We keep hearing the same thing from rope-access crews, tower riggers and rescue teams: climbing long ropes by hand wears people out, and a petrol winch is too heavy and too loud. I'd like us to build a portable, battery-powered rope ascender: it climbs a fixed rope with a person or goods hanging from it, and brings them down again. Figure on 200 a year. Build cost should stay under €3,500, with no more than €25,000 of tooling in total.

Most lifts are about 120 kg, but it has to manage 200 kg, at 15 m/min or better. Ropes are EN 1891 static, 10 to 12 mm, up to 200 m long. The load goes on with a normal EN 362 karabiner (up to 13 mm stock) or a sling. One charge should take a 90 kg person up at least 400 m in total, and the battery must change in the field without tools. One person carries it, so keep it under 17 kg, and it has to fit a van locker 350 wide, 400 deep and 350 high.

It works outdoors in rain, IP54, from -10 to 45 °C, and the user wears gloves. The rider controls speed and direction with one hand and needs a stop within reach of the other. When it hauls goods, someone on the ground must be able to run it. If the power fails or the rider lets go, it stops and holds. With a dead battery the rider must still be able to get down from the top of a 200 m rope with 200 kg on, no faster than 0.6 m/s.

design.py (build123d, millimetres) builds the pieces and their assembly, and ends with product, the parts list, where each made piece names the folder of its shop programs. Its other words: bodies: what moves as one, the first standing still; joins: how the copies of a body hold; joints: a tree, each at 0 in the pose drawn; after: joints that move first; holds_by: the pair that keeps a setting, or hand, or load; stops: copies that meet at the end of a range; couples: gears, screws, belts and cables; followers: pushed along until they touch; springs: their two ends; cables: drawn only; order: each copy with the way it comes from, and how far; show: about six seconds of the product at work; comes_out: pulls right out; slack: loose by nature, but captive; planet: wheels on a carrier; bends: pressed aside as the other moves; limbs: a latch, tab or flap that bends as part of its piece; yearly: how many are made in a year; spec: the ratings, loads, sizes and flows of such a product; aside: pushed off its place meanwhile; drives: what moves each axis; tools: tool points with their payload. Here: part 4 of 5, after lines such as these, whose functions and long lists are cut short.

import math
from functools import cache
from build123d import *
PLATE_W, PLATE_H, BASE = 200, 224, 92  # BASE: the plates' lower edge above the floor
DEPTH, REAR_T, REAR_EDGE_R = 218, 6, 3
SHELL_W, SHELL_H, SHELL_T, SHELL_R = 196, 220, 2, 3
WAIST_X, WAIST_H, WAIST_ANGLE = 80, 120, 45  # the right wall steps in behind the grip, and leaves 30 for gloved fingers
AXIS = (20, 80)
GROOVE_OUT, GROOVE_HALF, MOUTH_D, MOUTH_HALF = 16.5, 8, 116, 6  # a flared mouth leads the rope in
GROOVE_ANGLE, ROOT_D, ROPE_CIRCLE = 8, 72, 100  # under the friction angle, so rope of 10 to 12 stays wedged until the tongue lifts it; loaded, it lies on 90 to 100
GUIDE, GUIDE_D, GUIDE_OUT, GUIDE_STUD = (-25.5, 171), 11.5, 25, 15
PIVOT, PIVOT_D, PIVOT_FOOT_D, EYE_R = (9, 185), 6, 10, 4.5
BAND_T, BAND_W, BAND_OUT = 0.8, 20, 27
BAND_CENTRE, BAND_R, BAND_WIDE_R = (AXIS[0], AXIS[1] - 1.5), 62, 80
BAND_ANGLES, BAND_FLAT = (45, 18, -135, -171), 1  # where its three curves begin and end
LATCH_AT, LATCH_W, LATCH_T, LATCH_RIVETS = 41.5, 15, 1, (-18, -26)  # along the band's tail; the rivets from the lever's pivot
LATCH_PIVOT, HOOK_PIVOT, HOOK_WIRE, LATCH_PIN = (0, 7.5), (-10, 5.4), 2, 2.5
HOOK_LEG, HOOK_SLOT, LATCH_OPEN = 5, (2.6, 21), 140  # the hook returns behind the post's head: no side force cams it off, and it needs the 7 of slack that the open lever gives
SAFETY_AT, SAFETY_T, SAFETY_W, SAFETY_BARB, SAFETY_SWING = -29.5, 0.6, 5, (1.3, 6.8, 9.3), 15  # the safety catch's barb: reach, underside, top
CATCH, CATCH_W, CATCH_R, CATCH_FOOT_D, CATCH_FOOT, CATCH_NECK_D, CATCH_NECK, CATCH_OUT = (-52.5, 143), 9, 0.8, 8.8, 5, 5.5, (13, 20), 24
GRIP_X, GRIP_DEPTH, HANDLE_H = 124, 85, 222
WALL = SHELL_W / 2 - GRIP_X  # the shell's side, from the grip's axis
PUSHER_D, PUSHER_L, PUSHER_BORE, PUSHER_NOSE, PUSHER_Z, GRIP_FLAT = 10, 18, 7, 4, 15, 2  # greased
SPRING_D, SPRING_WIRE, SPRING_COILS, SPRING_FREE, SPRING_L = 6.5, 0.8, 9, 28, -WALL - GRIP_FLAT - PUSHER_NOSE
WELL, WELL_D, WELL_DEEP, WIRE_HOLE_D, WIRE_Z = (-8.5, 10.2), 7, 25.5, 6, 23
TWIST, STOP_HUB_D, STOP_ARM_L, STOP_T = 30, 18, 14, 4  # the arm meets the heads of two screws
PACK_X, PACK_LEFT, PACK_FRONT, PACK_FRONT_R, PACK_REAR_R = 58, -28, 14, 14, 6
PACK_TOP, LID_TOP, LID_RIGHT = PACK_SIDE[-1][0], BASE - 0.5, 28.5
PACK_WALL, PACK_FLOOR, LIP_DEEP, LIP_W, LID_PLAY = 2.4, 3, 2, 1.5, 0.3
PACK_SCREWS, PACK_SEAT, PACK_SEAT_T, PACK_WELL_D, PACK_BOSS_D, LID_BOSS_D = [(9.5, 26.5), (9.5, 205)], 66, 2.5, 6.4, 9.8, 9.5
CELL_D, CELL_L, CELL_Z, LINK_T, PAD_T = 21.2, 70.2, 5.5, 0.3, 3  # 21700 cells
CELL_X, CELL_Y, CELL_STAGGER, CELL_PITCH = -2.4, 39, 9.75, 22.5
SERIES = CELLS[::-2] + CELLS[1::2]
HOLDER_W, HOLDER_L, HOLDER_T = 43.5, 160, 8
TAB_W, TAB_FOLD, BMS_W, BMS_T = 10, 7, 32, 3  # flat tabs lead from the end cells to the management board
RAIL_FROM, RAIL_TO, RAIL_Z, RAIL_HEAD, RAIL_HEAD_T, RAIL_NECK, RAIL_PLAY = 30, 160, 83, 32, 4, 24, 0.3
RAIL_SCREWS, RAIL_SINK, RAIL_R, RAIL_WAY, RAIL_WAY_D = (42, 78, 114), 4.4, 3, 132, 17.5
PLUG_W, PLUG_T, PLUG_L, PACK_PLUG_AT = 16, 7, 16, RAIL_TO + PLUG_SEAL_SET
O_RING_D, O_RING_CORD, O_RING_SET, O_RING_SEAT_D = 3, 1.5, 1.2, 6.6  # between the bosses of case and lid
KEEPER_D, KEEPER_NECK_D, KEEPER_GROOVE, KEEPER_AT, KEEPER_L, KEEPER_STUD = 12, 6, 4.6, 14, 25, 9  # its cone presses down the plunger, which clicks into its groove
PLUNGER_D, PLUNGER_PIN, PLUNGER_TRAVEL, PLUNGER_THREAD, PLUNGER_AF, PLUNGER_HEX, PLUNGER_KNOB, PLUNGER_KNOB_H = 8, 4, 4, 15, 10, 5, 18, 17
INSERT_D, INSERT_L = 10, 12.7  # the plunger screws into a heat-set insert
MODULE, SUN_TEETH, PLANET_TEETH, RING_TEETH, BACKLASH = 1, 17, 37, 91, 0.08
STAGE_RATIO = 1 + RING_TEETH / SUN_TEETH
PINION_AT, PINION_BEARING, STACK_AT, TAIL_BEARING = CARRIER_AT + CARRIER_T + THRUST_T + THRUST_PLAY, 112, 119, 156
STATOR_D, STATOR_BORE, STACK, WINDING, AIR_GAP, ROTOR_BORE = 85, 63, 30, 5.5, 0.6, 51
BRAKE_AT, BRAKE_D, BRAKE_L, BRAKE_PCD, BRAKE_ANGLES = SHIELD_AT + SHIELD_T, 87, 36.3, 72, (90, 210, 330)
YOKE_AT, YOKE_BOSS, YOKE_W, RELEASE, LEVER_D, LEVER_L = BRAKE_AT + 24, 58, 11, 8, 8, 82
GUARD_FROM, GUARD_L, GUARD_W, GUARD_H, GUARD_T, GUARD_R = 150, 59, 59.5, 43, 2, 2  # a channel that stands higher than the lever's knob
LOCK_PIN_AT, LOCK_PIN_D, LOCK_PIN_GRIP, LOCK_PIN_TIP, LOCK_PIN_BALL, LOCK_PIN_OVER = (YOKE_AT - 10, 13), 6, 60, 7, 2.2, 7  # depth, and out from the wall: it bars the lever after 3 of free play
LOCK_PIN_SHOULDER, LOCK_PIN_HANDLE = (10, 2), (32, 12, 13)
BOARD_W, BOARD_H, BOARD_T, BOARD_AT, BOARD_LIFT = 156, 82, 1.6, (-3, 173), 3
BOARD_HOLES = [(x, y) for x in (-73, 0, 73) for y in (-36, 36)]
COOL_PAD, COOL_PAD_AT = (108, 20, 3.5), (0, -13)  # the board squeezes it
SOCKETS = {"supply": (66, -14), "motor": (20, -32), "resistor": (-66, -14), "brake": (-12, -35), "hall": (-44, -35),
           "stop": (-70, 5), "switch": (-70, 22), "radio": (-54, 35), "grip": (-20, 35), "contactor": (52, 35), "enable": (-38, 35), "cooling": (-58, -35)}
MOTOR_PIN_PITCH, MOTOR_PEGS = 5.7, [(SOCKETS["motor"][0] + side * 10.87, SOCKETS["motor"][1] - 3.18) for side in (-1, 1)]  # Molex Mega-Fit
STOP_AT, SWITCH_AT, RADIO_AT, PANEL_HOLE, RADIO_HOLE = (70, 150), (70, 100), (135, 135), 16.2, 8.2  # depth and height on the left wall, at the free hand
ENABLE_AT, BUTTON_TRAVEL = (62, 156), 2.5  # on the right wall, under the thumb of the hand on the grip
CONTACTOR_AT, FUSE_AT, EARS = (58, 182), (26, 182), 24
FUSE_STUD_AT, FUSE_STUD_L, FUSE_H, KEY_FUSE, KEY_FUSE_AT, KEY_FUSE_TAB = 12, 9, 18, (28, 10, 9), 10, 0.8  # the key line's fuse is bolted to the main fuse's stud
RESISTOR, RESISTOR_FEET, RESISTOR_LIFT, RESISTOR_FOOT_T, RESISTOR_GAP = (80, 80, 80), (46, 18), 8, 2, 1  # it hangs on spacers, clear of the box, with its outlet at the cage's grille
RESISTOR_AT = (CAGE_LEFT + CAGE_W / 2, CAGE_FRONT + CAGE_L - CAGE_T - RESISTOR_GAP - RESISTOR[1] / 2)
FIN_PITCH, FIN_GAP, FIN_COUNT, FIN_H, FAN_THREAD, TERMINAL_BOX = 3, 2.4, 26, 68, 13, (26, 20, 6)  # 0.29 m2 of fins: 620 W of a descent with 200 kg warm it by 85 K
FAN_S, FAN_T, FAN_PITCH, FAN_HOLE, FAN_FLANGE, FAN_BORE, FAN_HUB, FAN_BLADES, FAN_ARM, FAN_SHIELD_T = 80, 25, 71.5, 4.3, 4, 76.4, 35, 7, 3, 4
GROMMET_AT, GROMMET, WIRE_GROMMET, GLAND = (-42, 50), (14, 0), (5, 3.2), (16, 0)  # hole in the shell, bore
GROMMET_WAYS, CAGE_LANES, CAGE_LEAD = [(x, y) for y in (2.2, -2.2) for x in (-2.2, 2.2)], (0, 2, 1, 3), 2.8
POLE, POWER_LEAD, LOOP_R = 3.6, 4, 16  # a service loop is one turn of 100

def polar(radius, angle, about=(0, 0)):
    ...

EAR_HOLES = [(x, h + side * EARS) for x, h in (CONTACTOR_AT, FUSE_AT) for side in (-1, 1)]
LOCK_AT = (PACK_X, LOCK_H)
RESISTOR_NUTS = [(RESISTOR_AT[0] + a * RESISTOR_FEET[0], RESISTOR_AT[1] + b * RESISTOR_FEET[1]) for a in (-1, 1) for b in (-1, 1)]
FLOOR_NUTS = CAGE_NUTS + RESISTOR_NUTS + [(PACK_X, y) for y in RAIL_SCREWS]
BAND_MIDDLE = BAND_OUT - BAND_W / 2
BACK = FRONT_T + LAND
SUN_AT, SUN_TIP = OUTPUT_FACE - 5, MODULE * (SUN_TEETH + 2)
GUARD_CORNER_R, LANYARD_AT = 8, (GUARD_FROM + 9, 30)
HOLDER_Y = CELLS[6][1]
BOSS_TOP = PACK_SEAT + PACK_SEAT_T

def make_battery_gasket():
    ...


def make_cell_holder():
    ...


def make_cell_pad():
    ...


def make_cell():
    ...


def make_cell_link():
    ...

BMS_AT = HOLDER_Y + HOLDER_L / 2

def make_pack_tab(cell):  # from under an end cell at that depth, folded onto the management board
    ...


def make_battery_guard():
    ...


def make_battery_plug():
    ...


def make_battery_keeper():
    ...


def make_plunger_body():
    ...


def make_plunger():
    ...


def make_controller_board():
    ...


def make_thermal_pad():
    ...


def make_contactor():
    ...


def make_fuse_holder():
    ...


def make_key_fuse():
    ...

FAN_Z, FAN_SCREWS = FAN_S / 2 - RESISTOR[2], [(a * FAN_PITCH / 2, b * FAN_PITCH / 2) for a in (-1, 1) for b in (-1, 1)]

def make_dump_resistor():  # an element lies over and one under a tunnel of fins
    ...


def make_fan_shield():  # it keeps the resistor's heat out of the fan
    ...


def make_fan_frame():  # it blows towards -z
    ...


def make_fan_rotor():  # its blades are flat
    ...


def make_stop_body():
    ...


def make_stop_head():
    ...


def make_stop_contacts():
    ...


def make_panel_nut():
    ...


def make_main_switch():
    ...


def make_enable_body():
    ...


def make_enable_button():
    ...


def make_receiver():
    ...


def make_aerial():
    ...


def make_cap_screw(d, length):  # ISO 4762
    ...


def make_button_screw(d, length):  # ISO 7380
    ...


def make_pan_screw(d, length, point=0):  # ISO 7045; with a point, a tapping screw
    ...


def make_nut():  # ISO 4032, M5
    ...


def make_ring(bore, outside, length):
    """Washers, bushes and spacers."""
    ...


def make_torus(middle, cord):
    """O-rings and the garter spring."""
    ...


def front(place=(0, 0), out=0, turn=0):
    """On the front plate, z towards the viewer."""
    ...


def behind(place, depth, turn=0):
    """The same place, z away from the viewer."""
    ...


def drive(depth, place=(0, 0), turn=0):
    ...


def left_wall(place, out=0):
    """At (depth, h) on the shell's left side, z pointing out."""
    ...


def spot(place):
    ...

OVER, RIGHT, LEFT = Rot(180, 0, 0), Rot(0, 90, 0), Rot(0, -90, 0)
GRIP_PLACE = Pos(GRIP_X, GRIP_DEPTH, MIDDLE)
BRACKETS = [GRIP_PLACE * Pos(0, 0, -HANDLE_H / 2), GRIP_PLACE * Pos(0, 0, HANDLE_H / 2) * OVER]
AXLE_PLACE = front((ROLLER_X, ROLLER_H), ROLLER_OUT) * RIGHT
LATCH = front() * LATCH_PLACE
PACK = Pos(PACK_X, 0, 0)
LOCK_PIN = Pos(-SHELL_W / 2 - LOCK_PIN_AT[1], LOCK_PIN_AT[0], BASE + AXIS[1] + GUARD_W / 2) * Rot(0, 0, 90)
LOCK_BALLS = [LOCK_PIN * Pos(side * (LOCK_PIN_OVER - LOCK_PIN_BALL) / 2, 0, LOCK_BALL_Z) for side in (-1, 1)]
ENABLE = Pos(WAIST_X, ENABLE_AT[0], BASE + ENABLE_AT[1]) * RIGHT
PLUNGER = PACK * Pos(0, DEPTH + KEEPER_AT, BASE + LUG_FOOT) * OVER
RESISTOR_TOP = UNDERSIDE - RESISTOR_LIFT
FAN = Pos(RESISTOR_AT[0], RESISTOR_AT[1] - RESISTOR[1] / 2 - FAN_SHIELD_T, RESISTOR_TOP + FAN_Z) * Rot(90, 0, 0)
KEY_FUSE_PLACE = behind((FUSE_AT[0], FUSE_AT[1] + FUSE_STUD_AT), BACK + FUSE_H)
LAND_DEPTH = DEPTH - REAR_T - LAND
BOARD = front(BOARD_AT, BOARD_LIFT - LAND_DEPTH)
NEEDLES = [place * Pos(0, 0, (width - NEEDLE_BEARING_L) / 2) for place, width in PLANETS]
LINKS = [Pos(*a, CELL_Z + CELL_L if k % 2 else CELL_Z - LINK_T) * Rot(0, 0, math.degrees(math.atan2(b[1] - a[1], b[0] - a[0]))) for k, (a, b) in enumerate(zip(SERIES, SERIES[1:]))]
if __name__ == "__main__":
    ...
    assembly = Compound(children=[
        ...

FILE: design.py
        PACK * Pos(0, 0, PACK_TOP) * make_battery_gasket(),  # Battery gasket-1
        *[PACK * Pos(x, y, BOSS_TOP + O_RING_SET / 2) * make_torus(O_RING_D + O_RING_CORD, O_RING_CORD) for x, y in PACK_SCREWS],  # Boss O-ring
        *[PACK * Pos(x, y, PACK_SEAT) * OVER * make_pan_screw(2.9, 13, 2.3) for x, y in PACK_SCREWS],  # Lid screw
        PACK * Pos(0, PACK_PLUG_AT, RAIL_Z) * make_battery_plug(),  # Battery plug-1
        *[PACK * Pos(*p, CELL_Z + CELL_L * (k % 2)) * Rot(180 * (k % 2), 0, 0) * make_cell() for k, p in enumerate(SERIES)],  # Cell
        *[PACK * Pos(CELL_X, HOLDER_Y, z) * make_cell_holder() for z in (CELL_Z + 3, CELL_Z + CELL_L - 3 - HOLDER_T)],  # Cell holder
        *[PACK * p * make_cell_link() for p in LINKS],  # Cell link
        *[PACK * Pos(CELL_X, HOLDER_Y, z) * make_cell_pad() for z in (PACK_FLOOR, PACK_TOP - PAD_T)],  # Cell pad
        PACK * Pos(CELL_X, BMS_AT, CELL_Z) * make_battery_guard(),  # Battery management board-1
        PACK * Pos(SERIES[0][0], 0, CELL_Z + CELL_L) * Rot(0, 180, 0) * make_pack_tab(SERIES[0][1]),  # Plus tab-1
        PACK * Pos(SERIES[-1][0], 0, CELL_Z) * make_pack_tab(SERIES[-1][1]),  # Minus tab-1
        behind(LOCK_AT, DEPTH) * make_battery_keeper(),  # Battery keeper-1
        PLUNGER * OVER * make_ring(PLUNGER_D, INSERT_D, INSERT_L),  # Plunger insert-1
        PLUNGER * make_plunger_body(),  # Plunger body-1
        PLUNGER * make_plunger(),  # Plunger-1
        BOARD * make_controller_board(),  # Controller board-1
        BOARD * Pos(*COOL_PAD_AT, -BOARD_LIFT) * make_thermal_pad(),  # Thermal pad-1
        *[BOARD * Pos(*p, -BOARD_LIFT) * make_ring(3.2, 6, BOARD_LIFT) for p in BOARD_HOLES],  # Board spacer
        *[BOARD * Pos(*p, BOARD_T) * make_cap_screw(3, 12) for p in BOARD_HOLES],  # Board screw, thread lock
        behind(CONTACTOR_AT, BACK) * make_contactor(),  # Contactor-1
        behind(FUSE_AT, BACK) * make_fuse_holder(),  # Fuse holder-1
        KEY_FUSE_PLACE * make_key_fuse(),  # Key line fuse-1
        *[place * make_nut() for place in (KEY_FUSE_PLACE * Pos(0, 2 * FUSE_STUD_AT), KEY_FUSE_PLACE * Pos(0, 0, KEY_FUSE_TAB))],  # Fuse nut
        *[behind(p, BACK + 3) * make_cap_screw(4, 10) for p in EAR_HOLES],  # Ear screw, thread lock
        Pos(*RESISTOR_AT, RESISTOR_TOP) * make_dump_resistor(),  # Dump resistor-1
        *[Pos(x, y, RESISTOR_TOP) * make_ring(4.3, 8, RESISTOR_LIFT) for x, y in RESISTOR_NUTS],  # Resistor spacer
        *[Pos(x, y, RESISTOR_TOP - RESISTOR_FOOT_T) * OVER * make_button_screw(4, 16) for x, y in RESISTOR_NUTS],  # Resistor screw, thread lock
        FAN * Pos(0, 0, -FAN_SHIELD_T) * make_fan_shield(),  # Fan shield-1
        FAN * make_fan_frame(),  # Fan frame-1
        FAN * make_fan_rotor(),  # Fan rotor-1
        *[FAN * Pos(x, y, FAN_T) * make_cap_screw(4, 40) for x, y in FAN_SCREWS],  # Fan screw, thread lock
        left_wall(STOP_AT) * make_stop_body(),  # Emergency stop body-1
        left_wall(STOP_AT) * make_stop_head(),  # Emergency stop head-1
        left_wall(STOP_AT) * make_stop_contacts(),  # Emergency stop contacts-1
        left_wall(SWITCH_AT) * make_main_switch(),  # Main switch-1
        ENABLE * make_enable_body(),  # Enable switch-1
        ENABLE * make_enable_button(),  # Enable button-1
        *[p * Pos(0, 0, -SHELL_T) * OVER * make_panel_nut() for p in (left_wall(STOP_AT), left_wall(SWITCH_AT), ENABLE)],  # Panel nut
        left_wall(RADIO_AT, -SHELL_T) * OVER * make_receiver(),  # Radio receiver-1
        left_wall(RADIO_AT) * make_aerial(),  # Aerial-1
    ])


# ---------------------------------------------------------------- the product

def each(name, count, first=1):
    return [f"{name}-{k}" for k in range(first, first + count)]


def made(folder, material, finish, **more):
    return {"folder": folder, "material": material, "finish": finish, **more}


def bought(name, material, finish, grams, **more):
    return {"bought": name, "material": material, "finish": finish, "grams": grams, **more}


def standard(name, finish="stainless steel"):
    return {"bought": name, "finish": finish}


def thread(male, d, pitch, start, end):
    return {"threads": [{"male": male, "d": d, "pitch": pitch, "from": start, "to": end}]}


def put(copies, way=None, travel=40):
    return {"put": [copies] if isinstance(copies, str) else copies, **({"from": way, "travel": travel} if way else {})}


def group(name, *steps):
    return {"group": name, "steps": list(steps)}


def wire(d, colour, leaves, arrives, *points, body="frame"):
    """A lead through points (x, h, depth); between its ends it runs from the point before towards the one after."""
    places = [Vector(x, depth, BASE + h) for x, h, depth in points]
    ways = [Vector(leaves), *[(b - a).normalized() + (c - b).normalized() for a, b, c in zip(places, places[1:], places[2:])], Vector(arrives)]
    return {"d": d, "finish": f"{colour} rubber", "through": [[body, [round(v, 2) for v in p], [round(v, 3) for v in way.normalized()]] for p, way in zip(places, ways)]}


def plugged(name, dx=0, dh=0):
    """The last two points of a lead to one of the controller's sockets."""
    x, h = BOARD_AT[0] + SOCKETS[name][0] + dx, BOARD_AT[1] + SOCKETS[name][1] + dh
    return [(x, h, LAND_DEPTH - BOARD_LIFT - BOARD_T - lead) for lead in (14, 0)]


def looped(x, h, depth, up, drift):
    """A service loop: the lead runs aft through one upright turn, over (1) or under (-1) its way, and passes itself by drift."""
    return [(x + drift * a / 360, h + up * LOOP_R * (1 - math.cos(math.radians(a))), depth + LOOP_R * math.sin(math.radians(a))) for a in range(0, 361, 45)]


def in_pack(*points):
    return [(PACK_X + x, z - BASE, y) for x, y, z in points]


ALU, SHEET, STAINLESS, GEAR_STEEL, BLACK = "aluminium 6061-T6", "aluminium 5052-H32", "stainless steel 304", "case-hardening steel 16MnCr5", "#26282c paint"
MOTOR = "frameless brushless motor 85 x 30, bore 51, 48 V, 3.1 N m at 3000 rpm, 970 W, 27 A, Hall sensor encoder, thermal protector"
BRAKE = "spring-applied brake 5 N m, 48 V 20 W, bore 14, 87 x 36.3, with hand release"
GOVERNOR = "centrifugal brake shoe set 88 x 14, bore 12, stainless, sintered bronze linings to 450 C, engages at 3200 rpm, 2.4 N m at 3700 rpm"
TOGGLE = "toggle latch 45 x 15 with spring wire hook and safety catch, zinc steel, 300 N"
BALL_PIN = "ball lock pin 6 x 60 with T handle and lanyard, stainless"
INDEX_PLUNGER = "index plunger M8 x 1, pin 4, travel 4, spring return, stainless"
FLOATING_PLUG = "blind-mate power plug with flange, 2 poles, 60 A, in a floating mount"
COOLING_FAN = "axial fan 80 x 80 x 25, 12 V 3.6 W, 85 m3/h, IP55"
DOWEL = "hardened stainless pin 5 h6 x 22"
ENABLING = "panel push button 16 mm, momentary, raised, 3 A, IP65"
NEEDLE = "drawn cup needle bearing HK1010, 10 x 14 x 10"
POT = "hollow-shaft potentiometer 5k with centre-off switch, D shaft 6"
STOP = "emergency stop button 16 mm, 30 mm head, twist release, 2 NC, 3 A"
RADIO = "radio remote receiver 433 MHz, 12 V 0.2 W, with bulkhead aerial"
FORE, AFT, EAST, WEST, ABOVE, BELOW = [0, -1, 0], [0, 1, 0], [1, 0, 0], [-1, 0, 0], [0, 0, 1], [0, 0, -1]
BAND_ROOT, BAND_OPEN, ARM_OPEN = polar(BAND_R + BAND_T / 2, -90, BAND_CENTRE), 45, 155
HEAD_WAY, TAIL_WAY = [[x, 0, z] for x, z in (polar(1, BAND_ANGLES[0]), polar(1, BAND_ANGLES[-1]))]
PLANET_NAMES = each("Output planet", 3) + each("Input planet", 3)
CELL_NAMES = [(f"Cell-{k}", f"Cell-{k + 1}") for k in range(1, 13)]
DOWEL_NAMES = ["Band stop pin-1", *each("Wedge dowel", 2)]
GOVERNOR_PARTS = ["Governor hub-1", *each("Governor shoe", 3), "Governor garter-1"]
HOOK_ON, HOOK_OFF = -108, -135  # with the lever open: round the post, and swung clear of it
BALLS_IN = {f"lock ball {k}": 0.8 for k in (1, 2)}  # the button lets them sink into the pin
SHEAVE_AT = spot(front(AXIS))

PLUG_Z = RAIL_Z + PLUG_T / 2
FUSE_STUDS = [(FUSE_AT[0], FUSE_AT[1] + side * FUSE_STUD_AT, BACK + FUSE_H + FUSE_STUD_L) for side in (-1, 1)]
CONTACTOR_STUDS = [(CONTACTOR_AT[0] + dx, CONTACTOR_AT[1], BACK + 48) for dx in (-9, 9)]
KEY_LINE = (FUSE_AT[0] - KEY_FUSE_AT - KEY_FUSE[0], FUSE_STUDS[1][1], BACK + FUSE_H + KEY_FUSE[2] / 2)
LEAD_AT = STACK_AT + STACK + WINDING + 1.5
PACK_LEADS = BMS_AT + BMS_T + 3, CELL_Z + TAB_FOLD + 47  # where they leave the management board
RESISTOR_LEADS = RESISTOR_TOP + TERMINAL_BOX[2] / 2 - BASE, RESISTOR_AT[1] - RESISTOR[1] / 2


def from_rail(side):
    return in_pack((side * POLE, RAIL_TO - PLUG_L, PLUG_Z), (side * POLE, RAIL_WAY - 1, PLUG_Z + 6.5), (side * POLE, RAIL_WAY - 5.5, PLUG_Z + 28.5))


def from_grip(dy):
    way = ((-5.6, 6.8, 4.5), (-6.5, WELL[1], 12), (-8, WELL[1], WIRE_Z - 6.5), (-14, WELL[1], WIRE_Z - 0.5), (WALL - 5, WELL[1], WIRE_Z + 0.3))
    return [(GRIP_X + x, (PLATE_H + HANDLE_H) / 2 - z, GRIP_DEPTH - y - dy) for x, y, z in way]


def over_fan(k):
    """From the resistor's terminal box."""
    x, (h, y) = GROMMET_AT[0] + 3.4 * CAGE_LANES[k] + 2, RESISTOR_LEADS
    return [(x, h, y), (x - 1, h, y - FAN_T)]


def through_grommet(k):
    """One of the cage's four leads: up through the floor, and round its service loop beside the reducer."""
    (dx, dy), lane = GROMMET_WAYS[k], 3.4 * CAGE_LANES[k]
    x, y, bend = GROMMET_AT[0] + dx, GROMMET_AT[1] + dy, 13 - dy
    return [(x, -2 - bend, y + bend + 10), *[(x, -2 - bend * math.sin(math.radians(a)), y + bend - bend * math.cos(math.radians(a))) for a in (90, 60, 30, 0)], (x, 3, y), (x, 9, y), (x - 2, 25 - dy, y + 4),
            (lane - 56, 36 - dy, 78), *looped(lane - 60, 38, 112, 1, -14), (lane - 73, 52, 138), (lane - 68, 92, 146), (lane - 66, 124, 152)]


def inside_left(place, inward, dy=0, dh=0):
    return inward - SHELL_W / 2, place[1] + dh, place[0] + dy


product = {
    "name": "Portable battery rope ascender",
    "yearly": 200,
    "pieces": {
        "Front plate": made("front_plate", ALU, BLACK),
        "Rear plate": made("rear_plate", ALU, BLACK),
        "Corner post": made("corner_post", ALU, "aluminium"),
        "Gasket": made("gasket", "rubber EPDM", "black rubber"),
        "Left shell": made("left_shell", SHEET, BLACK),
        "Right shell": made("right_shell", SHEET, BLACK),
        "Cage": made("cage", SHEET, BLACK),
        "Load eye": made("load_eye", "alloy steel 42CrMo4", "zinc steel"),  # quenched and tempered to 40 HRC, zinc flake
        "Raised strip": made("raised_strip", SHEET, BLACK),
        "Wedge": made("wedge", "steel C45", BLACK),
        "Guide pin": made("guide_pin", STAINLESS, "stainless steel", **thread(True, 6, 1, [0, 0, -GUIDE_STUD], [0, 0, -2])),
        "Wear plate": made("wear_plate", "structural steel S355", BLACK),
        "Roller post": made("roller_post", STAINLESS, "stainless steel"),
        "Roller": made("roller", STAINLESS, "stainless steel"),
        "Roller axle": made("roller_axle", STAINLESS, "stainless steel"),
        "Arm post": made("arm_post", STAINLESS, "stainless steel"),
        "Band arm": made("band_arm", STAINLESS, "stainless steel"),
        "Guard band": made("guard_band", "stainless spring steel 301", "stainless steel", flexible=True),
        "Catch post": made("catch_post", STAINLESS, "stainless steel"),
        "Sheave back": made("sheave_back", STAINLESS, "stainless steel"),
        "Sheave front": made("sheave_front", STAINLESS, "stainless steel"),
        "Sheave cap": made("sheave_cap", STAINLESS, "stainless steel"),
        "Label": made("label", "PET", "#1e2024 plastic"),
        "Warning label": made("warning_label", "PET", "yellow plastic"),
        "Handle bracket": made("handle_bracket", ALU, "#1c1e24 paint"),
        "Grip shaft": made("grip_shaft", ALU, "aluminium"),
        "Grip": made("grip", "rubber EPDM", "#24262b rubber"),
        "Pusher": made("pusher", "acetal (POM)", "white plastic"),
        "Pusher spring": made("pusher_spring", STAINLESS, "stainless steel"),
        "Stop arm": made("stop_arm", STAINLESS, "stainless steel"),
        "Leg": made("leg", SHEET, BLACK),
        "Reducer nose": made("reducer_nose", ALU, "aluminium"),
        "Output shaft": made("output_shaft", "alloy steel 42CrMo4", "steel"),
        "Bearing spacer": made("bearing_spacer", "steel C45", "steel"),
        "Seal sleeve": made("seal_sleeve", "stainless steel 420", "stainless steel"),
        "Ring gear": made("ring_gear", GEAR_STEEL, "steel"),
        "Output planet": made("output_planet", GEAR_STEEL, "steel"),
        "Input planet": made("input_planet", GEAR_STEEL, "steel"),
        "Sun gear": made("sun_gear", GEAR_STEEL, "steel"),
        "Input carrier": made("input_carrier", "alloy steel 42CrMo4", "steel"),
        "Carrier cheek": made("carrier_cheek", "alloy steel 42CrMo4", "steel"),
        "Output stay": made("output_stay", "steel C45", "steel"),
        "Input stay": made("input_stay", "steel C45", "steel"),
        "Motor housing": made("motor_housing", ALU, "aluminium"),
        "Motor shaft": made("motor_shaft", GEAR_STEEL, "steel"),
        "Rotor hub": made("rotor_hub", ALU, "aluminium"),
        "End shield": made("end_shield", "steel C45", "steel"),
        "Release lever": made("release_lever", STAINLESS, "stainless steel"),
        "Lever guard": made("lever_guard", SHEET, BLACK),
        "Tail collar": made("tail_collar", ALU, "aluminium"),
        "Governor drum": made("governor_drum", STAINLESS, "stainless steel"),
        "Drum cooler": made("drum_cooler", "aluminium 6063-T6", "black"),
        "Cowl": made("cowl", SHEET, BLACK),
        "Fan shield": made("fan_shield", "phenolic laminate", "brown plastic"),
        "Battery keeper": made("battery_keeper", STAINLESS, "stainless steel", **thread(True, 6, 1, [0, 0, -KEEPER_STUD], [0, 0, -2])),
        "Battery rail": made("battery_rail", ALU, "black"),
        "Battery case": made("battery_case", "PC-ABS V0", "#222426 plastic"),
        "Battery lid": made("battery_lid", "PA12", "#222426 plastic"),
        "Battery gasket": made("battery_gasket", "foam", "black foam"),
        "Plug seal": made("plug_seal", "foam", "black foam"),
        "Cell holder": made("cell_holder", "PA12", "grey plastic"),
        "Cell pad": made("cell_pad", "foam", "black foam"),
        "Controller board": made("controller_board", "FR4", "green"),
        "Front screw, thread lock": standard("ISO4762 M5x16"),
        "Rear screw, thread lock": standard("ISO4762 M5x16"),
        "Floor nut": standard("CLINCH M4"),
        "Wall nut": standard("CLINCH M5"),
        "Cage screw, thread lock": standard("ISO7380 M4x8"),
        "Guard nut": standard("CLINCH M4"),
        "Guard screw, thread lock": standard("ISO7380 M4x8"),
        "Resistor screw, thread lock": standard("ISO7380 M4x16"),
        "Fan screw, thread lock": standard("ISO4762 M4x40"),
        "Load eye screw, thread lock": standard("ISO7380 M6x10"),
        "Wedge screw, thread lock": standard("ISO4762 M5x30"),
        "Roller post screw, thread lock": standard("ISO4762 M6x30"),
        "Dome nut, thread lock": standard("DIN1587 M5"),
        "Arm post nut": standard("ISO7040 M6"),
        "Band screw, thread lock": standard("ISO7380 M4x5"),
        "Latch rivet": standard("RIVET 2.5x1.8"),
        "Catch screw, thread lock": standard("ISO7045 M3x35"),
        "Sheave screw, thread lock": standard("ISO4762 M6x14"),
        "Centre screw, thread lock": standard("ISO4762 M6x20"),
        "Bracket screw, thread lock": standard("ISO7380 M5x10"),
        "Leg screw, thread lock": standard("ISO7380 M5x10"),
        "Potentiometer screw": standard("ISO4762 M3x6"),
        "Stop screw, thread lock": standard("ISO4762 M3x6"),
        "Nose screw, thread lock": standard("ISO7380 M6x25"),
        "Tie bolt, thread lock": standard("ISO4762 M5x60", "blackened steel"),
        "Shield screw, thread lock": standard("ISO4762 M3x12", "blackened steel"),
        "Brake screw, thread lock": standard("ISO4762 M4x45"),
        "Cowl screw, thread lock": standard("ISO4762 M4x80"),
        "Fuse nut": standard("ISO4032 M5"),
        "Rail screw, thread lock": standard("ISO4762 M4x12"),
        "Lid screw": standard("TAPPING 2.9x13"),
        "Board screw, thread lock": standard("ISO4762 M3x12"),
        "Ear screw, thread lock": standard("ISO4762 M4x10"),
        "Output bearing outer": standard("BEARING 6205", "steel"),
        "Output bearing inner": standard("BEARING 6205", "steel"),
        "Sun bearing outer": standard("BEARING 688", "steel"),
        "Sun bearing inner": standard("BEARING 688", "steel"),
        "Pinion bearing outer": standard("BEARING 6804", "steel"),
        "Pinion bearing inner": standard("BEARING 6804", "steel"),
        "Tail bearing outer": standard("BEARING 6902", "steel"),
        "Tail bearing inner": standard("BEARING 6902", "steel"),
        "Needle cup": bought(NEEDLE, "case-hardened sheet steel", "bright steel", 2.25),
        "Needle cage": bought(NEEDLE, "bearing steel 100Cr6 needles in a steel cage", "bright steel", 1.84),
        "Thrust washer": bought("bronze thrust washer 10 x 20 x 0.5", "phosphor bronze", "bronze", 1),
        "Output planet pin": bought("hardened dowel pin 10 h6 x 28", "bearing steel 100Cr6", "bright steel", 17),
        "Input planet pin": bought("hardened dowel pin 10 h6 x 20", "bearing steel 100Cr6", "bright steel", 12),
        "Band stop pin": bought(DOWEL, "stainless steel 420", "stainless steel", 3.3),
        "Wedge dowel": bought(DOWEL, "stainless steel 420", "stainless steel", 3.3),
        "Sheave key": bought("parallel key DIN 6885 B 8 x 7 x 20", "steel C45", "steel", 8.8),
        "Hub key": bought("parallel key DIN 6885 A 6 x 6 x 20", "steel C45", "steel", 5.3),
        "Brake key": bought("parallel key DIN 6885 A 5 x 5 x 16", "steel C45", "steel", 2.9),
        "Governor key": bought("parallel key DIN 6885 A 4 x 4 x 10", STAINLESS, "stainless steel", 1.1),
        "Shaft seal": bought("rotary shaft seal DIN 3760 30 x 47 x 7", "rubber NBR", "black rubber", 12),
        "Tail seal": bought("rotary shaft seal DIN 3760 14 x 24 x 7", "rubber FKM", "black rubber", 4.5),
        "Collar O-ring": standard("ORING 84x2", "black rubber"),
        "Bonded seal": bought("bonded seal M4, 4.5 x 7 x 1, self-centring", STAINLESS, "stainless steel", 0.2),
        "Bearing circlip": bought("bore circlip DIN 472 52 x 2", "spring steel", "blackened steel", 8, flexible=True),
        "Arm circlip": bought("shaft circlip DIN 471 6 x 0.7", "stainless spring steel 301", "stainless steel", 0.1, flexible=True),
        "Governor circlip": bought("shaft circlip DIN 471 12 x 1", "stainless spring steel 301", "stainless steel", 0.5, flexible=True),
        "Roller bush": bought("sintered bronze bush 7 x 10 x 8", "sintered bronze", "bronze", 2.2),
        "Grip bush": bought("flanged plain bush 12 x 14 x 7, flange 20, plastic", "acetal (POM)", "dark grey plastic", 0.6),
        "Cup plug": bought("rubber plug for a 34 mm hole", "rubber EPDM", "black rubber", 2.5),
        "Drain plug": bought("vented rubber plug for a 34 mm hole", "rubber EPDM", "black rubber", 2.5),
        "Boss O-ring": standard("ORING 3x1.5", "black rubber"),
        "Board spacer": bought("spacer sleeve 3.2 x 6 x 3", ALU, "aluminium", 0.2),
        "Resistor spacer": bought("spacer sleeve 4.3 x 8 x 8", STAINLESS, "stainless steel", 2.2),
        "Cooler spacer": bought("spacer sleeve 4.3 x 8 x 10", STAINLESS, "stainless steel", 2.8),
        "Cowl spacer": bought("spacer sleeve 4.3 x 8 x 22", STAINLESS, "stainless steel", 6.2),
        "Drum fan spacer": bought("spacer sleeve 12.2 x 16 x 25", ALU, "aluminium", 5.7),
        "Lever boot": bought("push-in lever boot for a 34 mm hole and an 8 mm rod, 2 mm panel", "rubber EPDM", "black rubber", 5),
        "Grommet": bought("four-way sealing grommet for a 14 mm hole, leads of 2.8, 2 mm panel", "silicone", "black rubber", 0.9),
        "Grip lead grommet": bought("push-in grommet for a 5 mm hole, bore 3.2, 2 mm panel", "rubber", "black rubber", 0.15),
        "Strain relief grommet": bought("strain relief grommet for a 16 mm hole, two leads of 4, 2 mm panel", "rubber", "black rubber", 1.2),
        "Release knob": bought("ball knob DIN 319 20 x M6", "bakelite", "red plastic", 5, **thread(False, 6, 1, [0, 0, 0], [0, 0, 10])),
        "Lock pin": bought(BALL_PIN, STAINLESS, "stainless steel", 15),
        "Lock pin handle": bought(BALL_PIN, "PA6", "red plastic", 5),
        "Lock ball": bought(BALL_PIN, "stainless steel 420", "stainless steel", 0.04),
        "Plunger insert": bought("knurled heat-set insert M8 x 1, 10 x 12.7", "brass C360", "brass", 3.5, **thread(False, PLUNGER_D, 1, [0, 0, 0], [0, 0, INSERT_L])),
        "Plunger body": bought(INDEX_PLUNGER, STAINLESS, "stainless steel", 6, **thread(True, PLUNGER_D, 1, [0, 0, -1], [0, 0, -PLUNGER_THREAD])),
        "Plunger": bought(INDEX_PLUNGER, "stainless pin, PA6 knob", "black plastic", 6),
        "Latch base": bought(TOGGLE, "zinc steel", "zinc steel", 5),
        "Latch lever": bought(TOGGLE, "zinc steel", "zinc steel", 6),
        "Latch hook": bought(TOGGLE, "spring steel", "zinc steel", 2, flexible=True),
        "Latch safety catch": bought(TOGGLE, "spring steel", "zinc steel", 0.3),
        "Motor stator": bought(MOTOR, "laminated silicon steel", "steel", 415),  # with the copper in its slots
        "Motor windings": bought(MOTOR, "copper, potted", "copper", 170),
        "Hall sensor board": bought(MOTOR, "glass-epoxy board", "green", 3),
        "Motor rotor": bought(MOTOR, "steel ring with neodymium magnets", "nickel", 241),
        "Brake body": bought(BRAKE, "mild steel S235", "zinc steel", 613),
        "Brake armature": bought(BRAKE, "mild steel S235", "grey steel", 207),
        "Brake disc": bought(BRAKE, "steel hub, aluminium disc with linings", "black", 80),
        "Brake yoke": bought(BRAKE, "mild steel S235", "zinc steel", 48, **thread(False, 6, 1, [-YOKE_BOSS, 0, 0], [11 - YOKE_BOSS, 0, 0])),
        "Governor hub": bought(GOVERNOR, "sintered stainless steel", "steel", 51),
        "Governor shoe": bought(GOVERNOR, "sintered stainless steel with a sintered bronze lining", "bronze", 52),
        "Governor garter": bought(GOVERNOR, "stainless spring steel 301", "stainless steel", 12),
        "Drum fan": bought("radial motor fan 86 x 20, bore 12 with keyway, aluminium", "aluminium A380", "aluminium", 43),
        "Potentiometer": bought(POT, "PBT-GF30", "blue plastic", 3),
        "Potentiometer rotor": bought(POT, "acetal (POM)", "white plastic", 0.5),
        "Cell": bought("tabless lithium-ion power cell 21700, 3.6 V 5 Ah, 50 A, 7 milliohm", "steel can", "#3f8f6b plastic", 70),
        "Cell link": bought("nickel cell link 0.3 x 10 x 30", "nickel", "nickel", 0.8),
        "Plus tab": bought("nickel-plated copper tab 0.3 x 10 x 27, in a polyimide sleeve", "copper", "nickel", 0.7),
        "Minus tab": bought("nickel-plated copper tab 0.3 x 10 x 38, in a polyimide sleeve", "copper", "nickel", 1),
        "Battery management board": bought("battery management and protection module for a 13S pack of 46.8 V 5 Ah 234 Wh, 30 A, with thermistor and fuse", "FR4", "green", 45),
        "Battery plug": bought("blind-mate power socket, 2 poles, 60 A", "PA6", "yellow plastic", 4),
        "Rail plug": bought(FLOATING_PLUG, "PA6", "yellow plastic", 4),
        "Plug mount": bought(FLOATING_PLUG, "foam", "black foam", 0.3),
        "Contactor": bought("sealed DC contactor 50 A, coil 48 V 3 W", "PBT-GF30 V0", "black plastic", 120),
        "Fuse holder": bought("bolt-down fuse holder with fuse 30 A 58 V", "PA6-GF30 V0", "black plastic", 25,
                              threads=[{"male": True, "d": 5, "pitch": 0.8, "from": [0, y, FUSE_H], "to": [0, y, FUSE_H + FUSE_STUD_L]} for y in (-FUSE_STUD_AT, FUSE_STUD_AT)]),
        "Key line fuse": bought("fuse holder with an M5 ring tab and fuse 2 A 58 V", "PA6-GF30 V0", "black plastic", 5),
        "Dump resistor": bought("finned braking resistor 3.3 ohm, 750 W with its fan, thermostat 150 C on leads of its own", "aluminium 6063-T6", "aluminium", 520,
                                threads=[{"male": False, "d": 4, "pitch": 0.7, "from": [x, -RESISTOR[1] / 2, FAN_Z + z], "to": [x, FAN_THREAD - RESISTOR[1] / 2, FAN_Z + z]} for x, z in FAN_SCREWS]),
        "Fan frame": bought(COOLING_FAN, "aluminium A380", "aluminium", 70),
        "Fan rotor": bought(COOLING_FAN, "PBT-GF30 V0", "grey plastic", 30),
        "Thermal pad": bought("self-adhesive thermal gap pad 108 x 20 x 3.5, extra soft", "silicone", "blue silicone", 21),
        "Emergency stop body": bought(STOP, "PA6", "yellow plastic", 5, **thread(True, 16, 1, [0, 0, -9.5], [0, 0, -0.5])),
        "Emergency stop head": bought(STOP, "PA6", "red plastic", 6),
        "Emergency stop contacts": bought(STOP, "PA6", "grey plastic", 5),
        "Main switch": bought("panel push button 16 mm, latching, flush, 3 A", STAINLESS, "stainless steel", 12, **thread(True, 16, 1, [0, 0, -16], [0, 0, -0.5])),
        "Enable switch": bought(ENABLING, STAINLESS, "stainless steel", 13, **thread(True, 16, 1, [0, 0, -16], [0, 0, -0.5])),
        "Enable button": bought(ENABLING, STAINLESS, "stainless steel", 2),
        "Panel nut": bought("panel nut M16 x 1", "nickel brass", "nickel", 3, **thread(False, 16, 1, [0, 0, 0], [0, 0, 4])),
        "Radio receiver": bought(RADIO, "ABS", "black plastic", 14, **thread(True, 8, 0.75, [0, 0, -1], [0, 0, -SHELL_T - 7])),
        "Aerial": bought("stub aerial 433 MHz, M8 x 0.75", "TPU", "black plastic", 5, **thread(False, 8, 0.75, [0, 0, 0], [0, 0, 8])),
    },
    "bodies": {
        "frame": ["Front plate-1"],
        "sheave": ["Sheave back-1", "Sheave front-1", *each("Sheave screw, thread lock", 6), "Sheave cap-1", "Label-1", "Centre screw, thread lock-1", "Output shaft-1", *each("Sheave key", 2), "Seal sleeve-1", "Bearing spacer-1",
                   *each("Output bearing inner", 2), *each("Output planet pin", 3), *each("Output stay", 3), *each("Needle cage", 3), *each("Thrust washer", 6), "Carrier cheek-1", "Sun bearing outer-1"],
        "input carrier": ["Input carrier-1", "Sun gear-1", "Sun bearing inner-1", *each("Input planet pin", 3), *each("Input stay", 3), *each("Needle cage", 3, 4), *each("Thrust washer", 6, 7), "Carrier cheek-2"],
        **{f"planet {k + 1}": [name, f"Needle cup-{k + 1}"] for k, name in enumerate(PLANET_NAMES)},
        "rotor": ["Motor shaft-1", "Rotor hub-1", "Motor rotor-1", "Hub key-1", "Brake key-1", "Brake disc-1", "Pinion bearing inner-1", "Tail bearing inner-1",
                  *each("Governor key", 2), *GOVERNOR_PARTS, "Drum fan spacer-1", "Drum fan-1", "Governor circlip-1"],
        "band arm": ["Band arm-1", "Guard band-1", *each("Band screw, thread lock", 2), "Latch base-1", *each("Latch rivet", 2)],
        "latch lever": ["Latch lever-1"],
        "latch hook": ["Latch hook-1"],
        "safety catch": ["Latch safety catch-1"],
        "roller": ["Roller-1", *each("Roller bush", 2)],
        "grip": ["Grip shaft-1", "Grip-1", "Stop arm-1", "Potentiometer rotor-1"],
        "lower pusher": ["Pusher-1"],
        "upper pusher": ["Pusher-2"],
        "brake release": ["Brake yoke-1", "Release lever-1", "Release knob-1"],
        "stop button": ["Emergency stop head-1"],
        "enable button": ["Enable button-1"],
        "lock pin": ["Lock pin-1", "Lock pin handle-1"],
        **{f"lock ball {k}": [f"Lock ball-{k}"] for k in (1, 2)},
        "fan": ["Fan rotor-1"],
        "plunger": ["Plunger-1"],
        "battery": ["Battery case-1", "Battery lid-1", "Battery gasket-1", *each("Lid screw", 2), *each("Boss O-ring", 2), "Battery plug-1", *each("Cell", 13), *each("Cell holder", 2), *each("Cell link", 12), *each("Cell pad", 2),
                    "Battery management board-1", "Plus tab-1", "Minus tab-1", "Plunger insert-1", "Plunger body-1"],
    },
    "joins": [
        ["Left shell-1", "Right shell-1", "weld"],  # TIG butt seams
        *[[f"Floor nut-{k + 1}", "Left shell-1" if x < 0 else "Right shell-1", "press"] for k, (x, _) in enumerate(FLOOR_NUTS)],
        *[[nut, "Left shell-1", "press"] for nut in each("Guard nut", 4)],
        *[[nut, "Right shell-1", "press"] for nut in each("Wall nut", 4)],  # all clinched before welding
        ["Grommet-1", "Left shell-1", "press"],
        ["Strain relief grommet-1", "Right shell-1", "press"],
        *[[pin, "Front plate-1", how] for pin in DOWEL_NAMES for how in ("press", "glue")],  # flush with the plate's back; retaining compound keeps them in the warm plate, and seals them
        ["Load eye-1", "Front plate-1", "glue"],  # sealant fills its play and shuts the way under the gasket; the boss and the screws carry it
        ["Seal sleeve-1", "Output shaft-1", "glue"],  # retaining compound shuts the way under the lip seal
        *[[*pair, "glue"] for pair in (("Guide pin-1", "Front plate-1"), ("Battery keeper-1", "Rear plate-1"), ("Plunger body-1", "Plunger insert-1"), ("Release lever-1", "Brake yoke-1"), ("Release knob-1", "Release lever-1"))],  # thread lock
        ["Lever boot-1", "Left shell-1", "press"],
        ["Label-1", "Sheave cap-1", "glue"],
        ["Warning label-1", "Rear plate-1", "glue"],
        *[[bush, "Roller-1", "press"] for bush in each("Roller bush", 2)],
        *[[name, f"Handle bracket-{k}", "press"] for k, plug in ((1, "Drain plug-1"), (2, "Cup plug-1")) for name in (f"Grip bush-{k}", plug)],
        ["Grip-1", "Grip shaft-1", "glue"],
        ["Stop arm-1", "Grip shaft-1", "glue"],  # the flat turns it; retaining compound keeps it at its height
        ["Shaft seal-1", "Reducer nose-1", "press"],
        *[[f"Output bearing {ring}-{k}", seat, "press"] for ring, seat in (("outer", "Reducer nose-1"), ("inner", "Output shaft-1")) for k in (1, 2)],
        *[[f"{stage} planet pin-{k}", plate, "press"] for stage, plates in (("Output", ("Output shaft-1", "Carrier cheek-1")), ("Input", ("Input carrier-1", "Carrier cheek-2"))) for plate in plates for k in (1, 2, 3)],
        *[[f"Needle cup-{k + 1}", name, "press"] for k, name in enumerate(PLANET_NAMES)],
        ["Sun bearing outer-1", "Output shaft-1", "press"],
        ["Sun bearing inner-1", "Sun gear-1", "press"],
        ["Sun gear-1", "Input carrier-1", "press"],
        ["Pinion bearing outer-1", "Motor housing-1", "press"],
        ["Pinion bearing inner-1", "Motor shaft-1", "press"],
        ["Tail bearing outer-1", "End shield-1", "press"],

        ["Tail bearing inner-1", "Motor shaft-1", "press"],
        ["Rotor hub-1", "Motor shaft-1", "press"],
        ["Motor rotor-1", "Rotor hub-1", "glue"],
        ["Motor stator-1", "Motor housing-1", "glue"],
        ["Tail seal-1", "Tail collar-1", "press"],
        ["Governor drum-1", "Drum cooler-1", "press"],
        ["Thermal pad-1", "Rear plate-1", "glue"],
        ["Plug mount-1", "Battery rail-1", "glue"],
        ["Plug seal-1", "Rail plug-1", "glue"],
        ["Battery plug-1", "Battery lid-1", "glue"],  # potted in its seat
        ["Plunger insert-1", "Battery lid-1", "press"],
        *[["Battery management board-1", holder, "glue"] for holder in each("Cell holder", 2)],
        *[join for tab, cell in (("Plus tab-1", "Cell-1"), ("Minus tab-1", "Cell-13")) for join in ([tab, cell, "weld"], [tab, "Battery management board-1", "solder"])],
        ["Cell pad-1", "Battery case-1", "glue"],
        ["Cell pad-2", "Battery lid-1", "glue"],
        *[[cell, holder, "glue"] for cell in each("Cell", 13) for holder in each("Cell holder", 2)],
        *[[f"Cell link-{k + 1}", cell, "weld"] for k, cells in enumerate(CELL_NAMES) for cell in cells],  # spot welds
    ],
    "joints": [
        {"name": "sheave", "type": "hinge", "on": "frame", "moves": "sheave", "at": SHEAVE_AT, "axis": FORE},
        {"name": "input carrier", "type": "hinge", "on": "frame", "moves": "input carrier", "at": spot(drive(SUN_AT)), "axis": FORE},
        {"name": "rotor", "type": "hinge", "on": "frame", "moves": "rotor", "at": spot(drive(STACK_AT)), "axis": FORE},
        *[{"name": f"planet {k + 1}", "type": "hinge", "on": "sheave" if k < 3 else "input carrier", "moves": f"planet {k + 1}", "at": spot(place), "axis": FORE} for k, place in enumerate(NEEDLES)],
        {"name": "band arm", "type": "hinge", "on": "frame", "moves": "band arm", "at": spot(front(PIVOT, BAND_MIDDLE)), "axis": FORE, "range": [0, ARM_OPEN], "after": {"safety catch": SAFETY_SWING, "latch": LATCH_OPEN, "hook": HOOK_OFF, "band": BAND_OPEN}, "holds_by": "hand"},  # open, it swings freely; shut, the latch draws it onto its stop
        {"name": "latch", "type": "hinge", "on": "band", "moves": "latch lever", "at": spot(LATCH * Pos(*LATCH_PIVOT)), "axis": AFT, "range": [0, LATCH_OPEN], "after": {"safety catch": SAFETY_SWING}, "holds_by": ["Latch hook-1", "Catch post-1"]},  # the band's pull passes 5 inside its pivot, past centre
        {"name": "hook", "type": "hinge", "on": "latch lever", "moves": "latch hook", "at": spot(LATCH * Pos(*HOOK_PIVOT)), "axis": AFT, "range": [-150, 0], "slack": True},
        {"name": "safety catch", "type": "hinge", "on": "band", "moves": "safety catch", "at": spot(LATCH * Pos(SAFETY_AT, LATCH_T + SAFETY_T / 2)), "axis": FORE, "range": [0, SAFETY_SWING], "holds_by": "hand"},
        {"name": "roller", "type": "hinge", "on": "frame", "moves": "roller", "at": spot(AXLE_PLACE), "axis": EAST},
        {"name": "grip", "type": "hinge", "on": "frame", "moves": "grip", "at": spot(GRIP_PLACE), "axis": ABOVE, "range": [-TWIST, TWIST]},
        *[{"name": name, "type": "slide", "on": "frame", "moves": name, "at": spot(place * Pos(-GRIP_FLAT, 0, PUSHER_Z)), "axis": WEST, "range": [0, 2.7]} for name, place in zip(("lower pusher", "upper pusher"), BRACKETS)],
        {"name": "brake release", "type": "hinge", "on": "frame", "moves": "brake release", "at": spot(drive(YOKE_AT)), "axis": ABOVE, "range": [0, RELEASE], "after": {**BALLS_IN, "lock pin": 45}, "holds_by": "hand"},
        {"name": "lock pin", "type": "slide", "on": "frame", "moves": "lock pin", "at": spot(LOCK_PIN), "axis": ABOVE, "range": [0, LOCK_PIN_GRIP + 10], "after": BALLS_IN, "comes_out": True, "holds_by": ["Lock ball-1", "Lever guard-1"]},
        *[{"name": name, "type": "slide", "on": "lock pin", "moves": name, "at": spot(place), "axis": way, "range": [0, travel], "holds_by": [f"Lock ball-{k + 1}", "Lock pin-1"]}
          for k, ((name, travel), place, way) in enumerate(zip(BALLS_IN.items(), LOCK_BALLS, (AFT, FORE)))],
        {"name": "stop button", "type": "slide", "on": "frame", "moves": "stop button", "at": spot(left_wall(STOP_AT)), "axis": EAST, "range": [0, 4], "holds_by": ["Emergency stop head-1", "Emergency stop body-1"]},
        {"name": "enable button", "type": "slide", "on": "frame", "moves": "enable button", "at": spot(ENABLE), "axis": WEST, "range": [0, BUTTON_TRAVEL], "holds_by": "hand"},
        {"name": "fan", "type": "hinge", "on": "frame", "moves": "fan", "at": spot(FAN), "axis": FORE},
        {"name": "battery", "type": "slide", "on": "frame", "moves": "battery", "at": [PACK_X, RAIL_TO, RAIL_Z], "axis": AFT, "range": [0, 150], "after": {"plunger": PLUNGER_TRAVEL}, "comes_out": True},
        {"name": "plunger", "type": "slide", "on": "battery", "moves": "plunger", "at": spot(PLUNGER), "axis": BELOW, "range": [0, PLUNGER_TRAVEL], "holds_by": ["Plunger-1", "Plunger body-1"]},
    ],
    "limbs": [{"name": "band", "of": "Guard band-1", "box": [[-70, 0, 0], [BAND_ROOT[0], CATCH[1], 30]], "at": spot(front(BAND_ROOT, BAND_MIDDLE)), "axis": FORE, "range": [0, BAND_OPEN],
               "with": ["Latch base-1", *each("Latch rivet", 2)]}],
    "stops": [
        {"joint": "grip", "at": -TWIST, "between": ["Stop arm-1", "Stop screw, thread lock-1"]},
        {"joint": "grip", "at": TWIST, "between": ["Stop arm-1", "Stop screw, thread lock-2"]},
        {"joint": "band arm", "at": 0, "between": ["Guard band-1", "Band stop pin-1"]},
        {"joint": "band arm", "at": ARM_OPEN, "between": ["Band screw, thread lock-2", "Roller post-2"]},
        {"joint": "latch", "at": 0, "between": ["Latch lever-1", "Latch base-1"]},
        {"joint": "brake release", "at": 0, "between": ["Brake yoke-1", "Brake body-1"]},
        {"joint": "brake release", "at": RELEASE, "between": ["Brake yoke-1", "Brake armature-1"]},
        {"joint": "lock pin", "at": 0, "between": ["Lock pin-1", "Lever guard-1"]},
        {"joint": "battery", "at": 0, "between": ["Battery lid-1", "Rear plate-1"]},
    ],
    "couples": [
        {"follows": "input carrier", "drive": "sheave", "ratio": STAGE_RATIO, "between": ["Sun gear-1", "Output planet-1"], "planet": True},
        {"follows": "rotor", "drive": "input carrier", "ratio": STAGE_RATIO, "between": ["Motor shaft-1", "Input planet-1"], "planet": True},
        *[{"follows": f"planet {k + 1}", "drive": "sheave" if k < 3 else "input carrier", "ratio": -RING_TEETH / PLANET_TEETH, "between": [name, "Ring gear-1"], "planet": True} for k, name in enumerate(PLANET_NAMES)],
    ],
    "followers": [{"joint": name, "between": [f"Pusher-{k + 1}", "Grip shaft-1"], "toward": -1} for k, name in enumerate(("lower pusher", "upper pusher"))],
    "springs": [{"copy": f"Pusher spring-{k + 1}", "from": ["frame", spot(place * Pos(WALL, 0, PUSHER_Z))], "to": [name, spot(place * Pos(WALL + SPRING_L, 0, PUSHER_Z))]} for k, (name, place) in enumerate(zip(("lower pusher", "upper pusher"), BRACKETS))],
    "bends": [["Lever boot-1", "Release lever-1"], ["Latch hook-1", "Catch post-1"]],
    "drives": [{"joint": "sheave", "by": ["Motor stator-1", "Motor rotor-1"], "rated": 113, "peak": 150, "speed": 420, "brake": True}],
    "tools": [{"on": "Sheave back-1", "at": spot(front((AXIS[0] - ROPE_CIRCLE / 2, AXIS[1]), GROOVE_OUT - 5)), "payload_kg": 200}],
    # Rails
    #   46.8 V pack (39 to 54.6 V), 21 A with the greatest load and 25 A when nearly flat: cells, 30 A management board, blind-mate plugs, 30 A fuse, contactor, controller; leads of 2.5 mm2 in the pack, 4 mm2 in the box
    #   46.8 V key line, 0.3 A: from the main fuse's stud through a 2 A fuse bolted to it, the board's 1 A fuse and the main switch; it feeds the converter and, through the stop button, the contactor coil and the precharge diode and resistor
    #   The bus feeds the converter too: on a descent by the hand release the motor wakes the controller; without its microcontroller the chopper comes on by itself above 40 V
    #   12 V 0.5 A from the converter: gate drivers, radio receiver, fan
    #   5 V 0.1 A and 3.3 V 0.1 A from regulators: Hall sensors; microcontroller, two-way shunt amplifier, grip
    # Loads and inputs
    #   Motor, 25 A with 200 kg, 27 A rated, 36 A peak: three half-bridges, three phase leads to the motor socket
    #   Hall sensors and thermal protector: controller inputs, six cores to the Hall socket
    #   Brake, 0.42 A: two low-side switches in series, the second worked only by the enable button or the remote; a 30 V clamp lets it close in about 35 ms; two cores to the brake socket
    #   Contactor coil, 0.07 A: low-side switch with diode, two cores to the contactor socket
    #   Dump resistor, 16.5 A at most: chopper, two leads through the floor grommet to the resistor socket. Its duty follows the measured braking current, so the cells take no charge
    #   Fan, 0.3 A, and the resistor's thermostat, on which the controller stops a descent: two cores each, through the same grommet to the cooling socket
    #   Emergency stop: one contact lies in series with the contactor coil and one with the brake coil, four leads to the stop socket
    #   Main switch and enable button: two leads each to their sockets; the grip counts only while the button is held. Grip potentiometer and its switch, and the radio receiver: four cores each
    # Every lead from the box to the controller has a service loop, so that the rear plate comes 100 off, clear of the drum's fan, before they are unplugged
    "cables": [
        wire(1, "grey", AFT, BELOW, *in_pack((0, 154, PACK_TOP - 2), (0, 176, PACK_TOP - 1.6), (0, BMS_AT - 2, PACK_TOP + 2), (0, BMS_AT + BMS_T / 2, CELL_Z + CELL_L)), body="battery"),  # flat cable; it fans out to the cell links and the thermistor
        *[wire(3.5, colour, ABOVE, FORE, *in_pack((side * POLE, *PACK_LEADS), (side * POLE, PACK_LEADS[0] - 1, PACK_TOP - 2), (side * POLE, PACK_PLUG_AT + PLUG_L, PLUG_Z)), body="battery")
          for side, colour in ((1, "red"), (-1, "black"))],  # soldered while the case is off
        wire(4, "red", FORE, FORE, *from_rail(1), (69, 48, 123), (73.3, 80, 122), (69, 114, 120), (54, 144, 104), (32, 162, 72), (FUSE_STUDS[0][0], FUSE_STUDS[0][1] - 1, 52), FUSE_STUDS[0]),
        wire(4, "red", AFT, FORE, FUSE_STUDS[1], (22, 196, 56), (20, 196, 73), (25, 194, 84), (35, 190, 88), (45, 185, 83), (49, 182, 72), CONTACTOR_STUDS[0]),
        wire(4, "red", AFT, AFT, CONTACTOR_STUDS[1], (69, 179, 76), (72, 165, 94), *looped(70, 160, 112, 1, -16), (48, 162, 128), (36, 170, 146), (42, 168, 166), (58, 164, 180), *plugged("supply", 0, POLE)),
        wire(4, "black", FORE, AFT, *from_rail(-1), (66, 46, 133), (73.3, 80, 136), (73, 116, 148), (73, 150, 165), *looped(73, 155, 152, 1, -8)[2:], *plugged("supply", 0, -POLE)),
        wire(1.6, "orange", WEST, AFT, KEY_LINE, (-22, 196, 42), (-14, 204, 66), (22, 208, 104), (35, 208, 128), *looped(39, 208, 150, -1, 7), *plugged("contactor", -2.5)),
        wire(3, "grey", ABOVE, AFT, (CONTACTOR_AT[0], CONTACTOR_AT[1] + 18, BACK + 30), (58, 210, 46), (57, 214, 58), (58, 212, 78), (34, 212, 96), (38, 210, 122), *looped(42, 208, 150, -1, 7), *plugged("contactor", 1.3)),
        *[wire(3, colour, ABOVE, AFT, (AXIS[0] + dx, AXIS[1] + 35, LEAD_AT), *[(AXIS[0] + dx, h, y) for h, y in ((129, LEAD_AT), (140, 151), (145, 138), (146, 118), (150, 108), (160, 104), (170, 108), (174, 118), (168, 146), (148, 172))], *plugged("motor", dx))
          for dx, colour in ((-MOTOR_PIN_PITCH, "yellow"), (0, "green"), (MOTOR_PIN_PITCH, "blue"))],
        wire(3, "grey", WEST, AFT, (AXIS[0] - 35, AXIS[1], LEAD_AT + 1.2), (-32, AXIS[1], LEAD_AT + 1.2), (-44, 88, 148), (-46, 104, 116), (-46, 120, 100), (-46, 137, 116), *plugged("hall")),
        wire(3, "grey", [-1, 0, 2], AFT, (*polar(BRAKE_D / 2, 120, AXIS), BRAKE_AT + 14), (-6, 130, 175), (-8, 139, 158), (-9, 141, 142), (-10, 145, 132), (-11, 155, 128), (-12, 165, 132), (-13, 169, 142), (-15, 160, 162), (-15, 144, 178), *plugged("brake")),
        *[wire(CAGE_LEAD, "white", FORE, AFT, *over_fan(k), *through_grommet(k), (-68 + 2 * side, 148 - 2.5 * side, 166), *plugged("resistor", 0, -2.5 * side)) for k, side in enumerate((-1, 1))],
        wire(CAGE_LEAD, "grey", FORE, AFT, (GROMMET_AT[0] - 6, FAN.position.Z + FAN_S / 2 - BASE - 4, FAN.position.Y - FAN_T), *through_grommet(2)[1:], (-62.5, 136, 170), *plugged("cooling", -1.5)),
        wire(CAGE_LEAD, "grey", FORE, AFT, *over_fan(3), *through_grommet(3), (-58, 136, 170), *plugged("cooling", 1.5)),
        *[wire(1.6, "orange", EAST, AFT, inside_left(STOP_AT, 34, dy, dh), (-55, STOP_AT[1] + dh + 1, STOP_AT[0] + dy + 4), (2 * k - 56, 160 + dh, 96), (2 * k - 70, 173, 112), *looped(2 * k - 74, 175, 130, 1, -9), (2 * k - 80, 174 + 2.5 * k, 166), *plugged("stop", 0, 2.5 * k - 3.75))
          for k, (dy, dh) in enumerate((dy, dh) for dy in (6.7, -6.7) for dh in (-4.4, 4.4))],
        *[wire(1.6, "orange", EAST, AFT, inside_left(SWITCH_AT, 32, 0, 3 * side), (-57, 102 + 3 * side, 76), (-62, 108 + 3 * side, 88), (side - 84, 136, 98), (side - 86, 172, 86), (side - 70, 196, 64), (side - 63, 206, 100), (side - 66, 196, 150), *plugged("switch", 0, 1.25 * side - 3.75)) for side in (-1, 1)],  # on pins 1 and 2 of five
        *[wire(1.6, "orange", WEST, AFT, (WAIST_X - 32, ENABLE_AT[1] + 3 * side, ENABLE_AT[0]), (40, ENABLE_AT[1] + 3 * side - 1, 65), (26, 154 + 3 * side, 78), (-20, 186 + 2 * side, 96), (side - 35, 206, 122), *looped(side - 36, 208, 150, -1, -5), *plugged("enable", side)) for side in (-1, 1)],
        wire(3, "grey", EAST, AFT, inside_left(RADIO_AT, SHELL_T + 12), (-73, 138, 132), (-64, 150, 122), (-55, 182, 112), (-53, 202, 126), *looped(-53, 208, 150, -1, -4), *plugged("radio")),
        *[wire(1.5, "grey", [-1, -3, -6], AFT, *from_grip(0.78 * side), (80, 198, 76 - 0.8 * side), (40, 200, 88 - side), (-4, 204, 104 - side), (-17 - side, 208, 128), *looped(-18 - side, 208, 150, -1, -5), *plugged("grip", 1 - 2 * side))
          for side in (-1, 1)],  # twin leads, on pins 1 to 4 of five
        {"d": 1.2, "finish": "stainless steel", "through": [["frame", spot(left_wall((LANYARD_AT[0], AXIS[1] + GUARD_W / 2), LANYARD_AT[1])), ABOVE], ["frame", spot(left_wall((LOCK_PIN_AT[0] + 10, AXIS[1] + 66), LANYARD_AT[1])), AFT],
                                                             ["lock pin", spot(LOCK_PIN * Pos(LOCK_PIN_HANDLE[0] / 2, 0, 8)), FORE]]},  # the lock pin's lanyard
    ],
    "order": [
        group("nose", put("Reducer nose-1"), put(["Output bearing outer-1", "Output bearing inner-1"], AFT, 60), put("Bearing spacer-1", AFT, 50), put(["Output bearing outer-2", "Output bearing inner-2"], AFT),
              put("Bearing circlip-1", AFT, 20), put("Shaft seal-1", FORE, 15),
              group("carrier", put("Output shaft-1"), put(["Sun bearing outer-1", "Sun bearing inner-1"], AFT, 10), put(each("Output planet pin", 3), AFT, 15), put(each("Output stay", 3), AFT, 10), put(each("Thrust washer", 6)[::2], AFT, 25),
                    *[step for k in (1, 2, 3) for step in (group(f"planet {k}", put(PLANET_NAMES[k - 1]), put([f"Needle cup-{k}", f"Needle cage-{k}"], AFT, 20)), put(f"@planet {k}", AFT, 25))],
                    put(each("Thrust washer", 6)[1::2], AFT, 10), put("Carrier cheek-1", AFT, 10)),
              put("@carrier", AFT, 95), put("Ring gear-1", AFT, 30),
              group("first stage", put("Input carrier-1"), put("Sun gear-1", FORE, 12), put(each("Input planet pin", 3), AFT, 12), put(each("Input stay", 3), AFT, 10), put(each("Thrust washer", 6, 7)[::2], AFT, 20),
                    *[step for k in (4, 5, 6) for step in (group(f"planet {k}", put(PLANET_NAMES[k - 1]), put([f"Needle cup-{k}", f"Needle cage-{k}"], AFT, 15)), put(f"@planet {k}", AFT, 20))],
                    put(each("Thrust washer", 6, 7)[1::2], AFT, 10), put("Carrier cheek-2", AFT, 10)),
              put("@first stage", AFT, 50),
              group("motor", put("Motor housing-1"), put(["Pinion bearing outer-1", "Pinion bearing inner-1"], AFT, 55), put(["Motor stator-1", "Motor windings-1", "Hall sensor board-1"], AFT, 45),
                    group("rotor", put("Motor shaft-1"), put("Hub key-1", EAST, 10), put("Rotor hub-1", AFT, 170), put("Motor rotor-1", FORE, 65)), put("@rotor", AFT, 75),
                    group("shield", put("End shield-1"), put(["Tail bearing outer-1", "Tail bearing inner-1"], FORE, 12)), put("@shield", AFT, 135), put(each("Shield screw, thread lock", 4), AFT, 15),
                    put("Brake key-1", EAST, 10), put(["Brake body-1", "Brake armature-1", "Brake disc-1", "Brake yoke-1"], AFT, 125),
                    group("collar", put("Tail collar-1"), put("Tail seal-1", AFT, 15), put("Collar O-ring-1", AFT, 10)), put("@collar", AFT, 90), put(each("Bonded seal", 3), AFT, 15), put(each("Brake screw, thread lock", 3), AFT, 60),
                    put("Governor key-1", EAST, 10), put(GOVERNOR_PARTS, AFT, 65), put("Drum fan spacer-1", AFT, 50), put("Governor key-2", EAST, 10), put("Drum fan-1", AFT, 25), put("Governor circlip-1", AFT, 8)),
              put("@motor", AFT, 20), put(each("Tie bolt, thread lock", 6), FORE, 65)),
        put("Front plate-1"), put(DOWEL_NAMES, FORE, 15), put("Load eye-1", AFT, 30), put(each("Load eye screw, thread lock", 2), FORE, 15),
        put(["Contactor-1", "Fuse holder-1"], AFT, 10), put(each("Ear screw, thread lock", 4), AFT, 15),
        put("@nose", AFT, 45), put(each("Nose screw, thread lock", 6), FORE, 30), put("Raised strip-1", FORE, 30),
        put("Seal sleeve-1", FORE, 40), put(each("Sheave key", 2), FORE, 25),
        put("Sheave back-1", FORE, 25), put("Wedge-1", FORE, 30), put(each("Wedge screw, thread lock", 2), FORE, 40),
        put("Sheave front-1", FORE, 15), put(each("Sheave screw, thread lock", 6), FORE, 20), put("Sheave cap-1", FORE, 10), put("Centre screw, thread lock-1", FORE, 25), put("Label-1", FORE, 10),
        put("Guide pin-1", FORE, 40),
        put("Catch post-1", FORE, 30), put("Catch screw, thread lock-1", FORE, 40), put("Wear plate-1", FORE, 30),
        group("roller", put("Roller-1"), put("Roller bush-1", WEST, 12), put("Roller bush-2", EAST, 12)),
        put(each("Roller post", 2), FORE, 30), put("@roller", FORE, 20), put("Roller axle-1", WEST, 65), put("Dome nut, thread lock-1", EAST, 10), put(each("Roller post screw, thread lock", 2), AFT, 35),
        put("Arm post-1", FORE, 30), put("Arm post nut-1", AFT, 12), put("Key line fuse-1", AFT, 15), put(each("Fuse nut", 2), AFT, 15),
        group("guard", put("Guard band-1"), put(["Latch base-1", "Latch lever-1", "Latch hook-1", "Latch safety catch-1"], TAIL_WAY, 10), put(each("Latch rivet", 2), [-v for v in TAIL_WAY], 8),
              put("Band arm-1", [-v for v in HEAD_WAY], 10), put(each("Band screw, thread lock", 2), HEAD_WAY, 10)),
        put("@guard", FORE, 35), put("Arm circlip-1", FORE, 8),
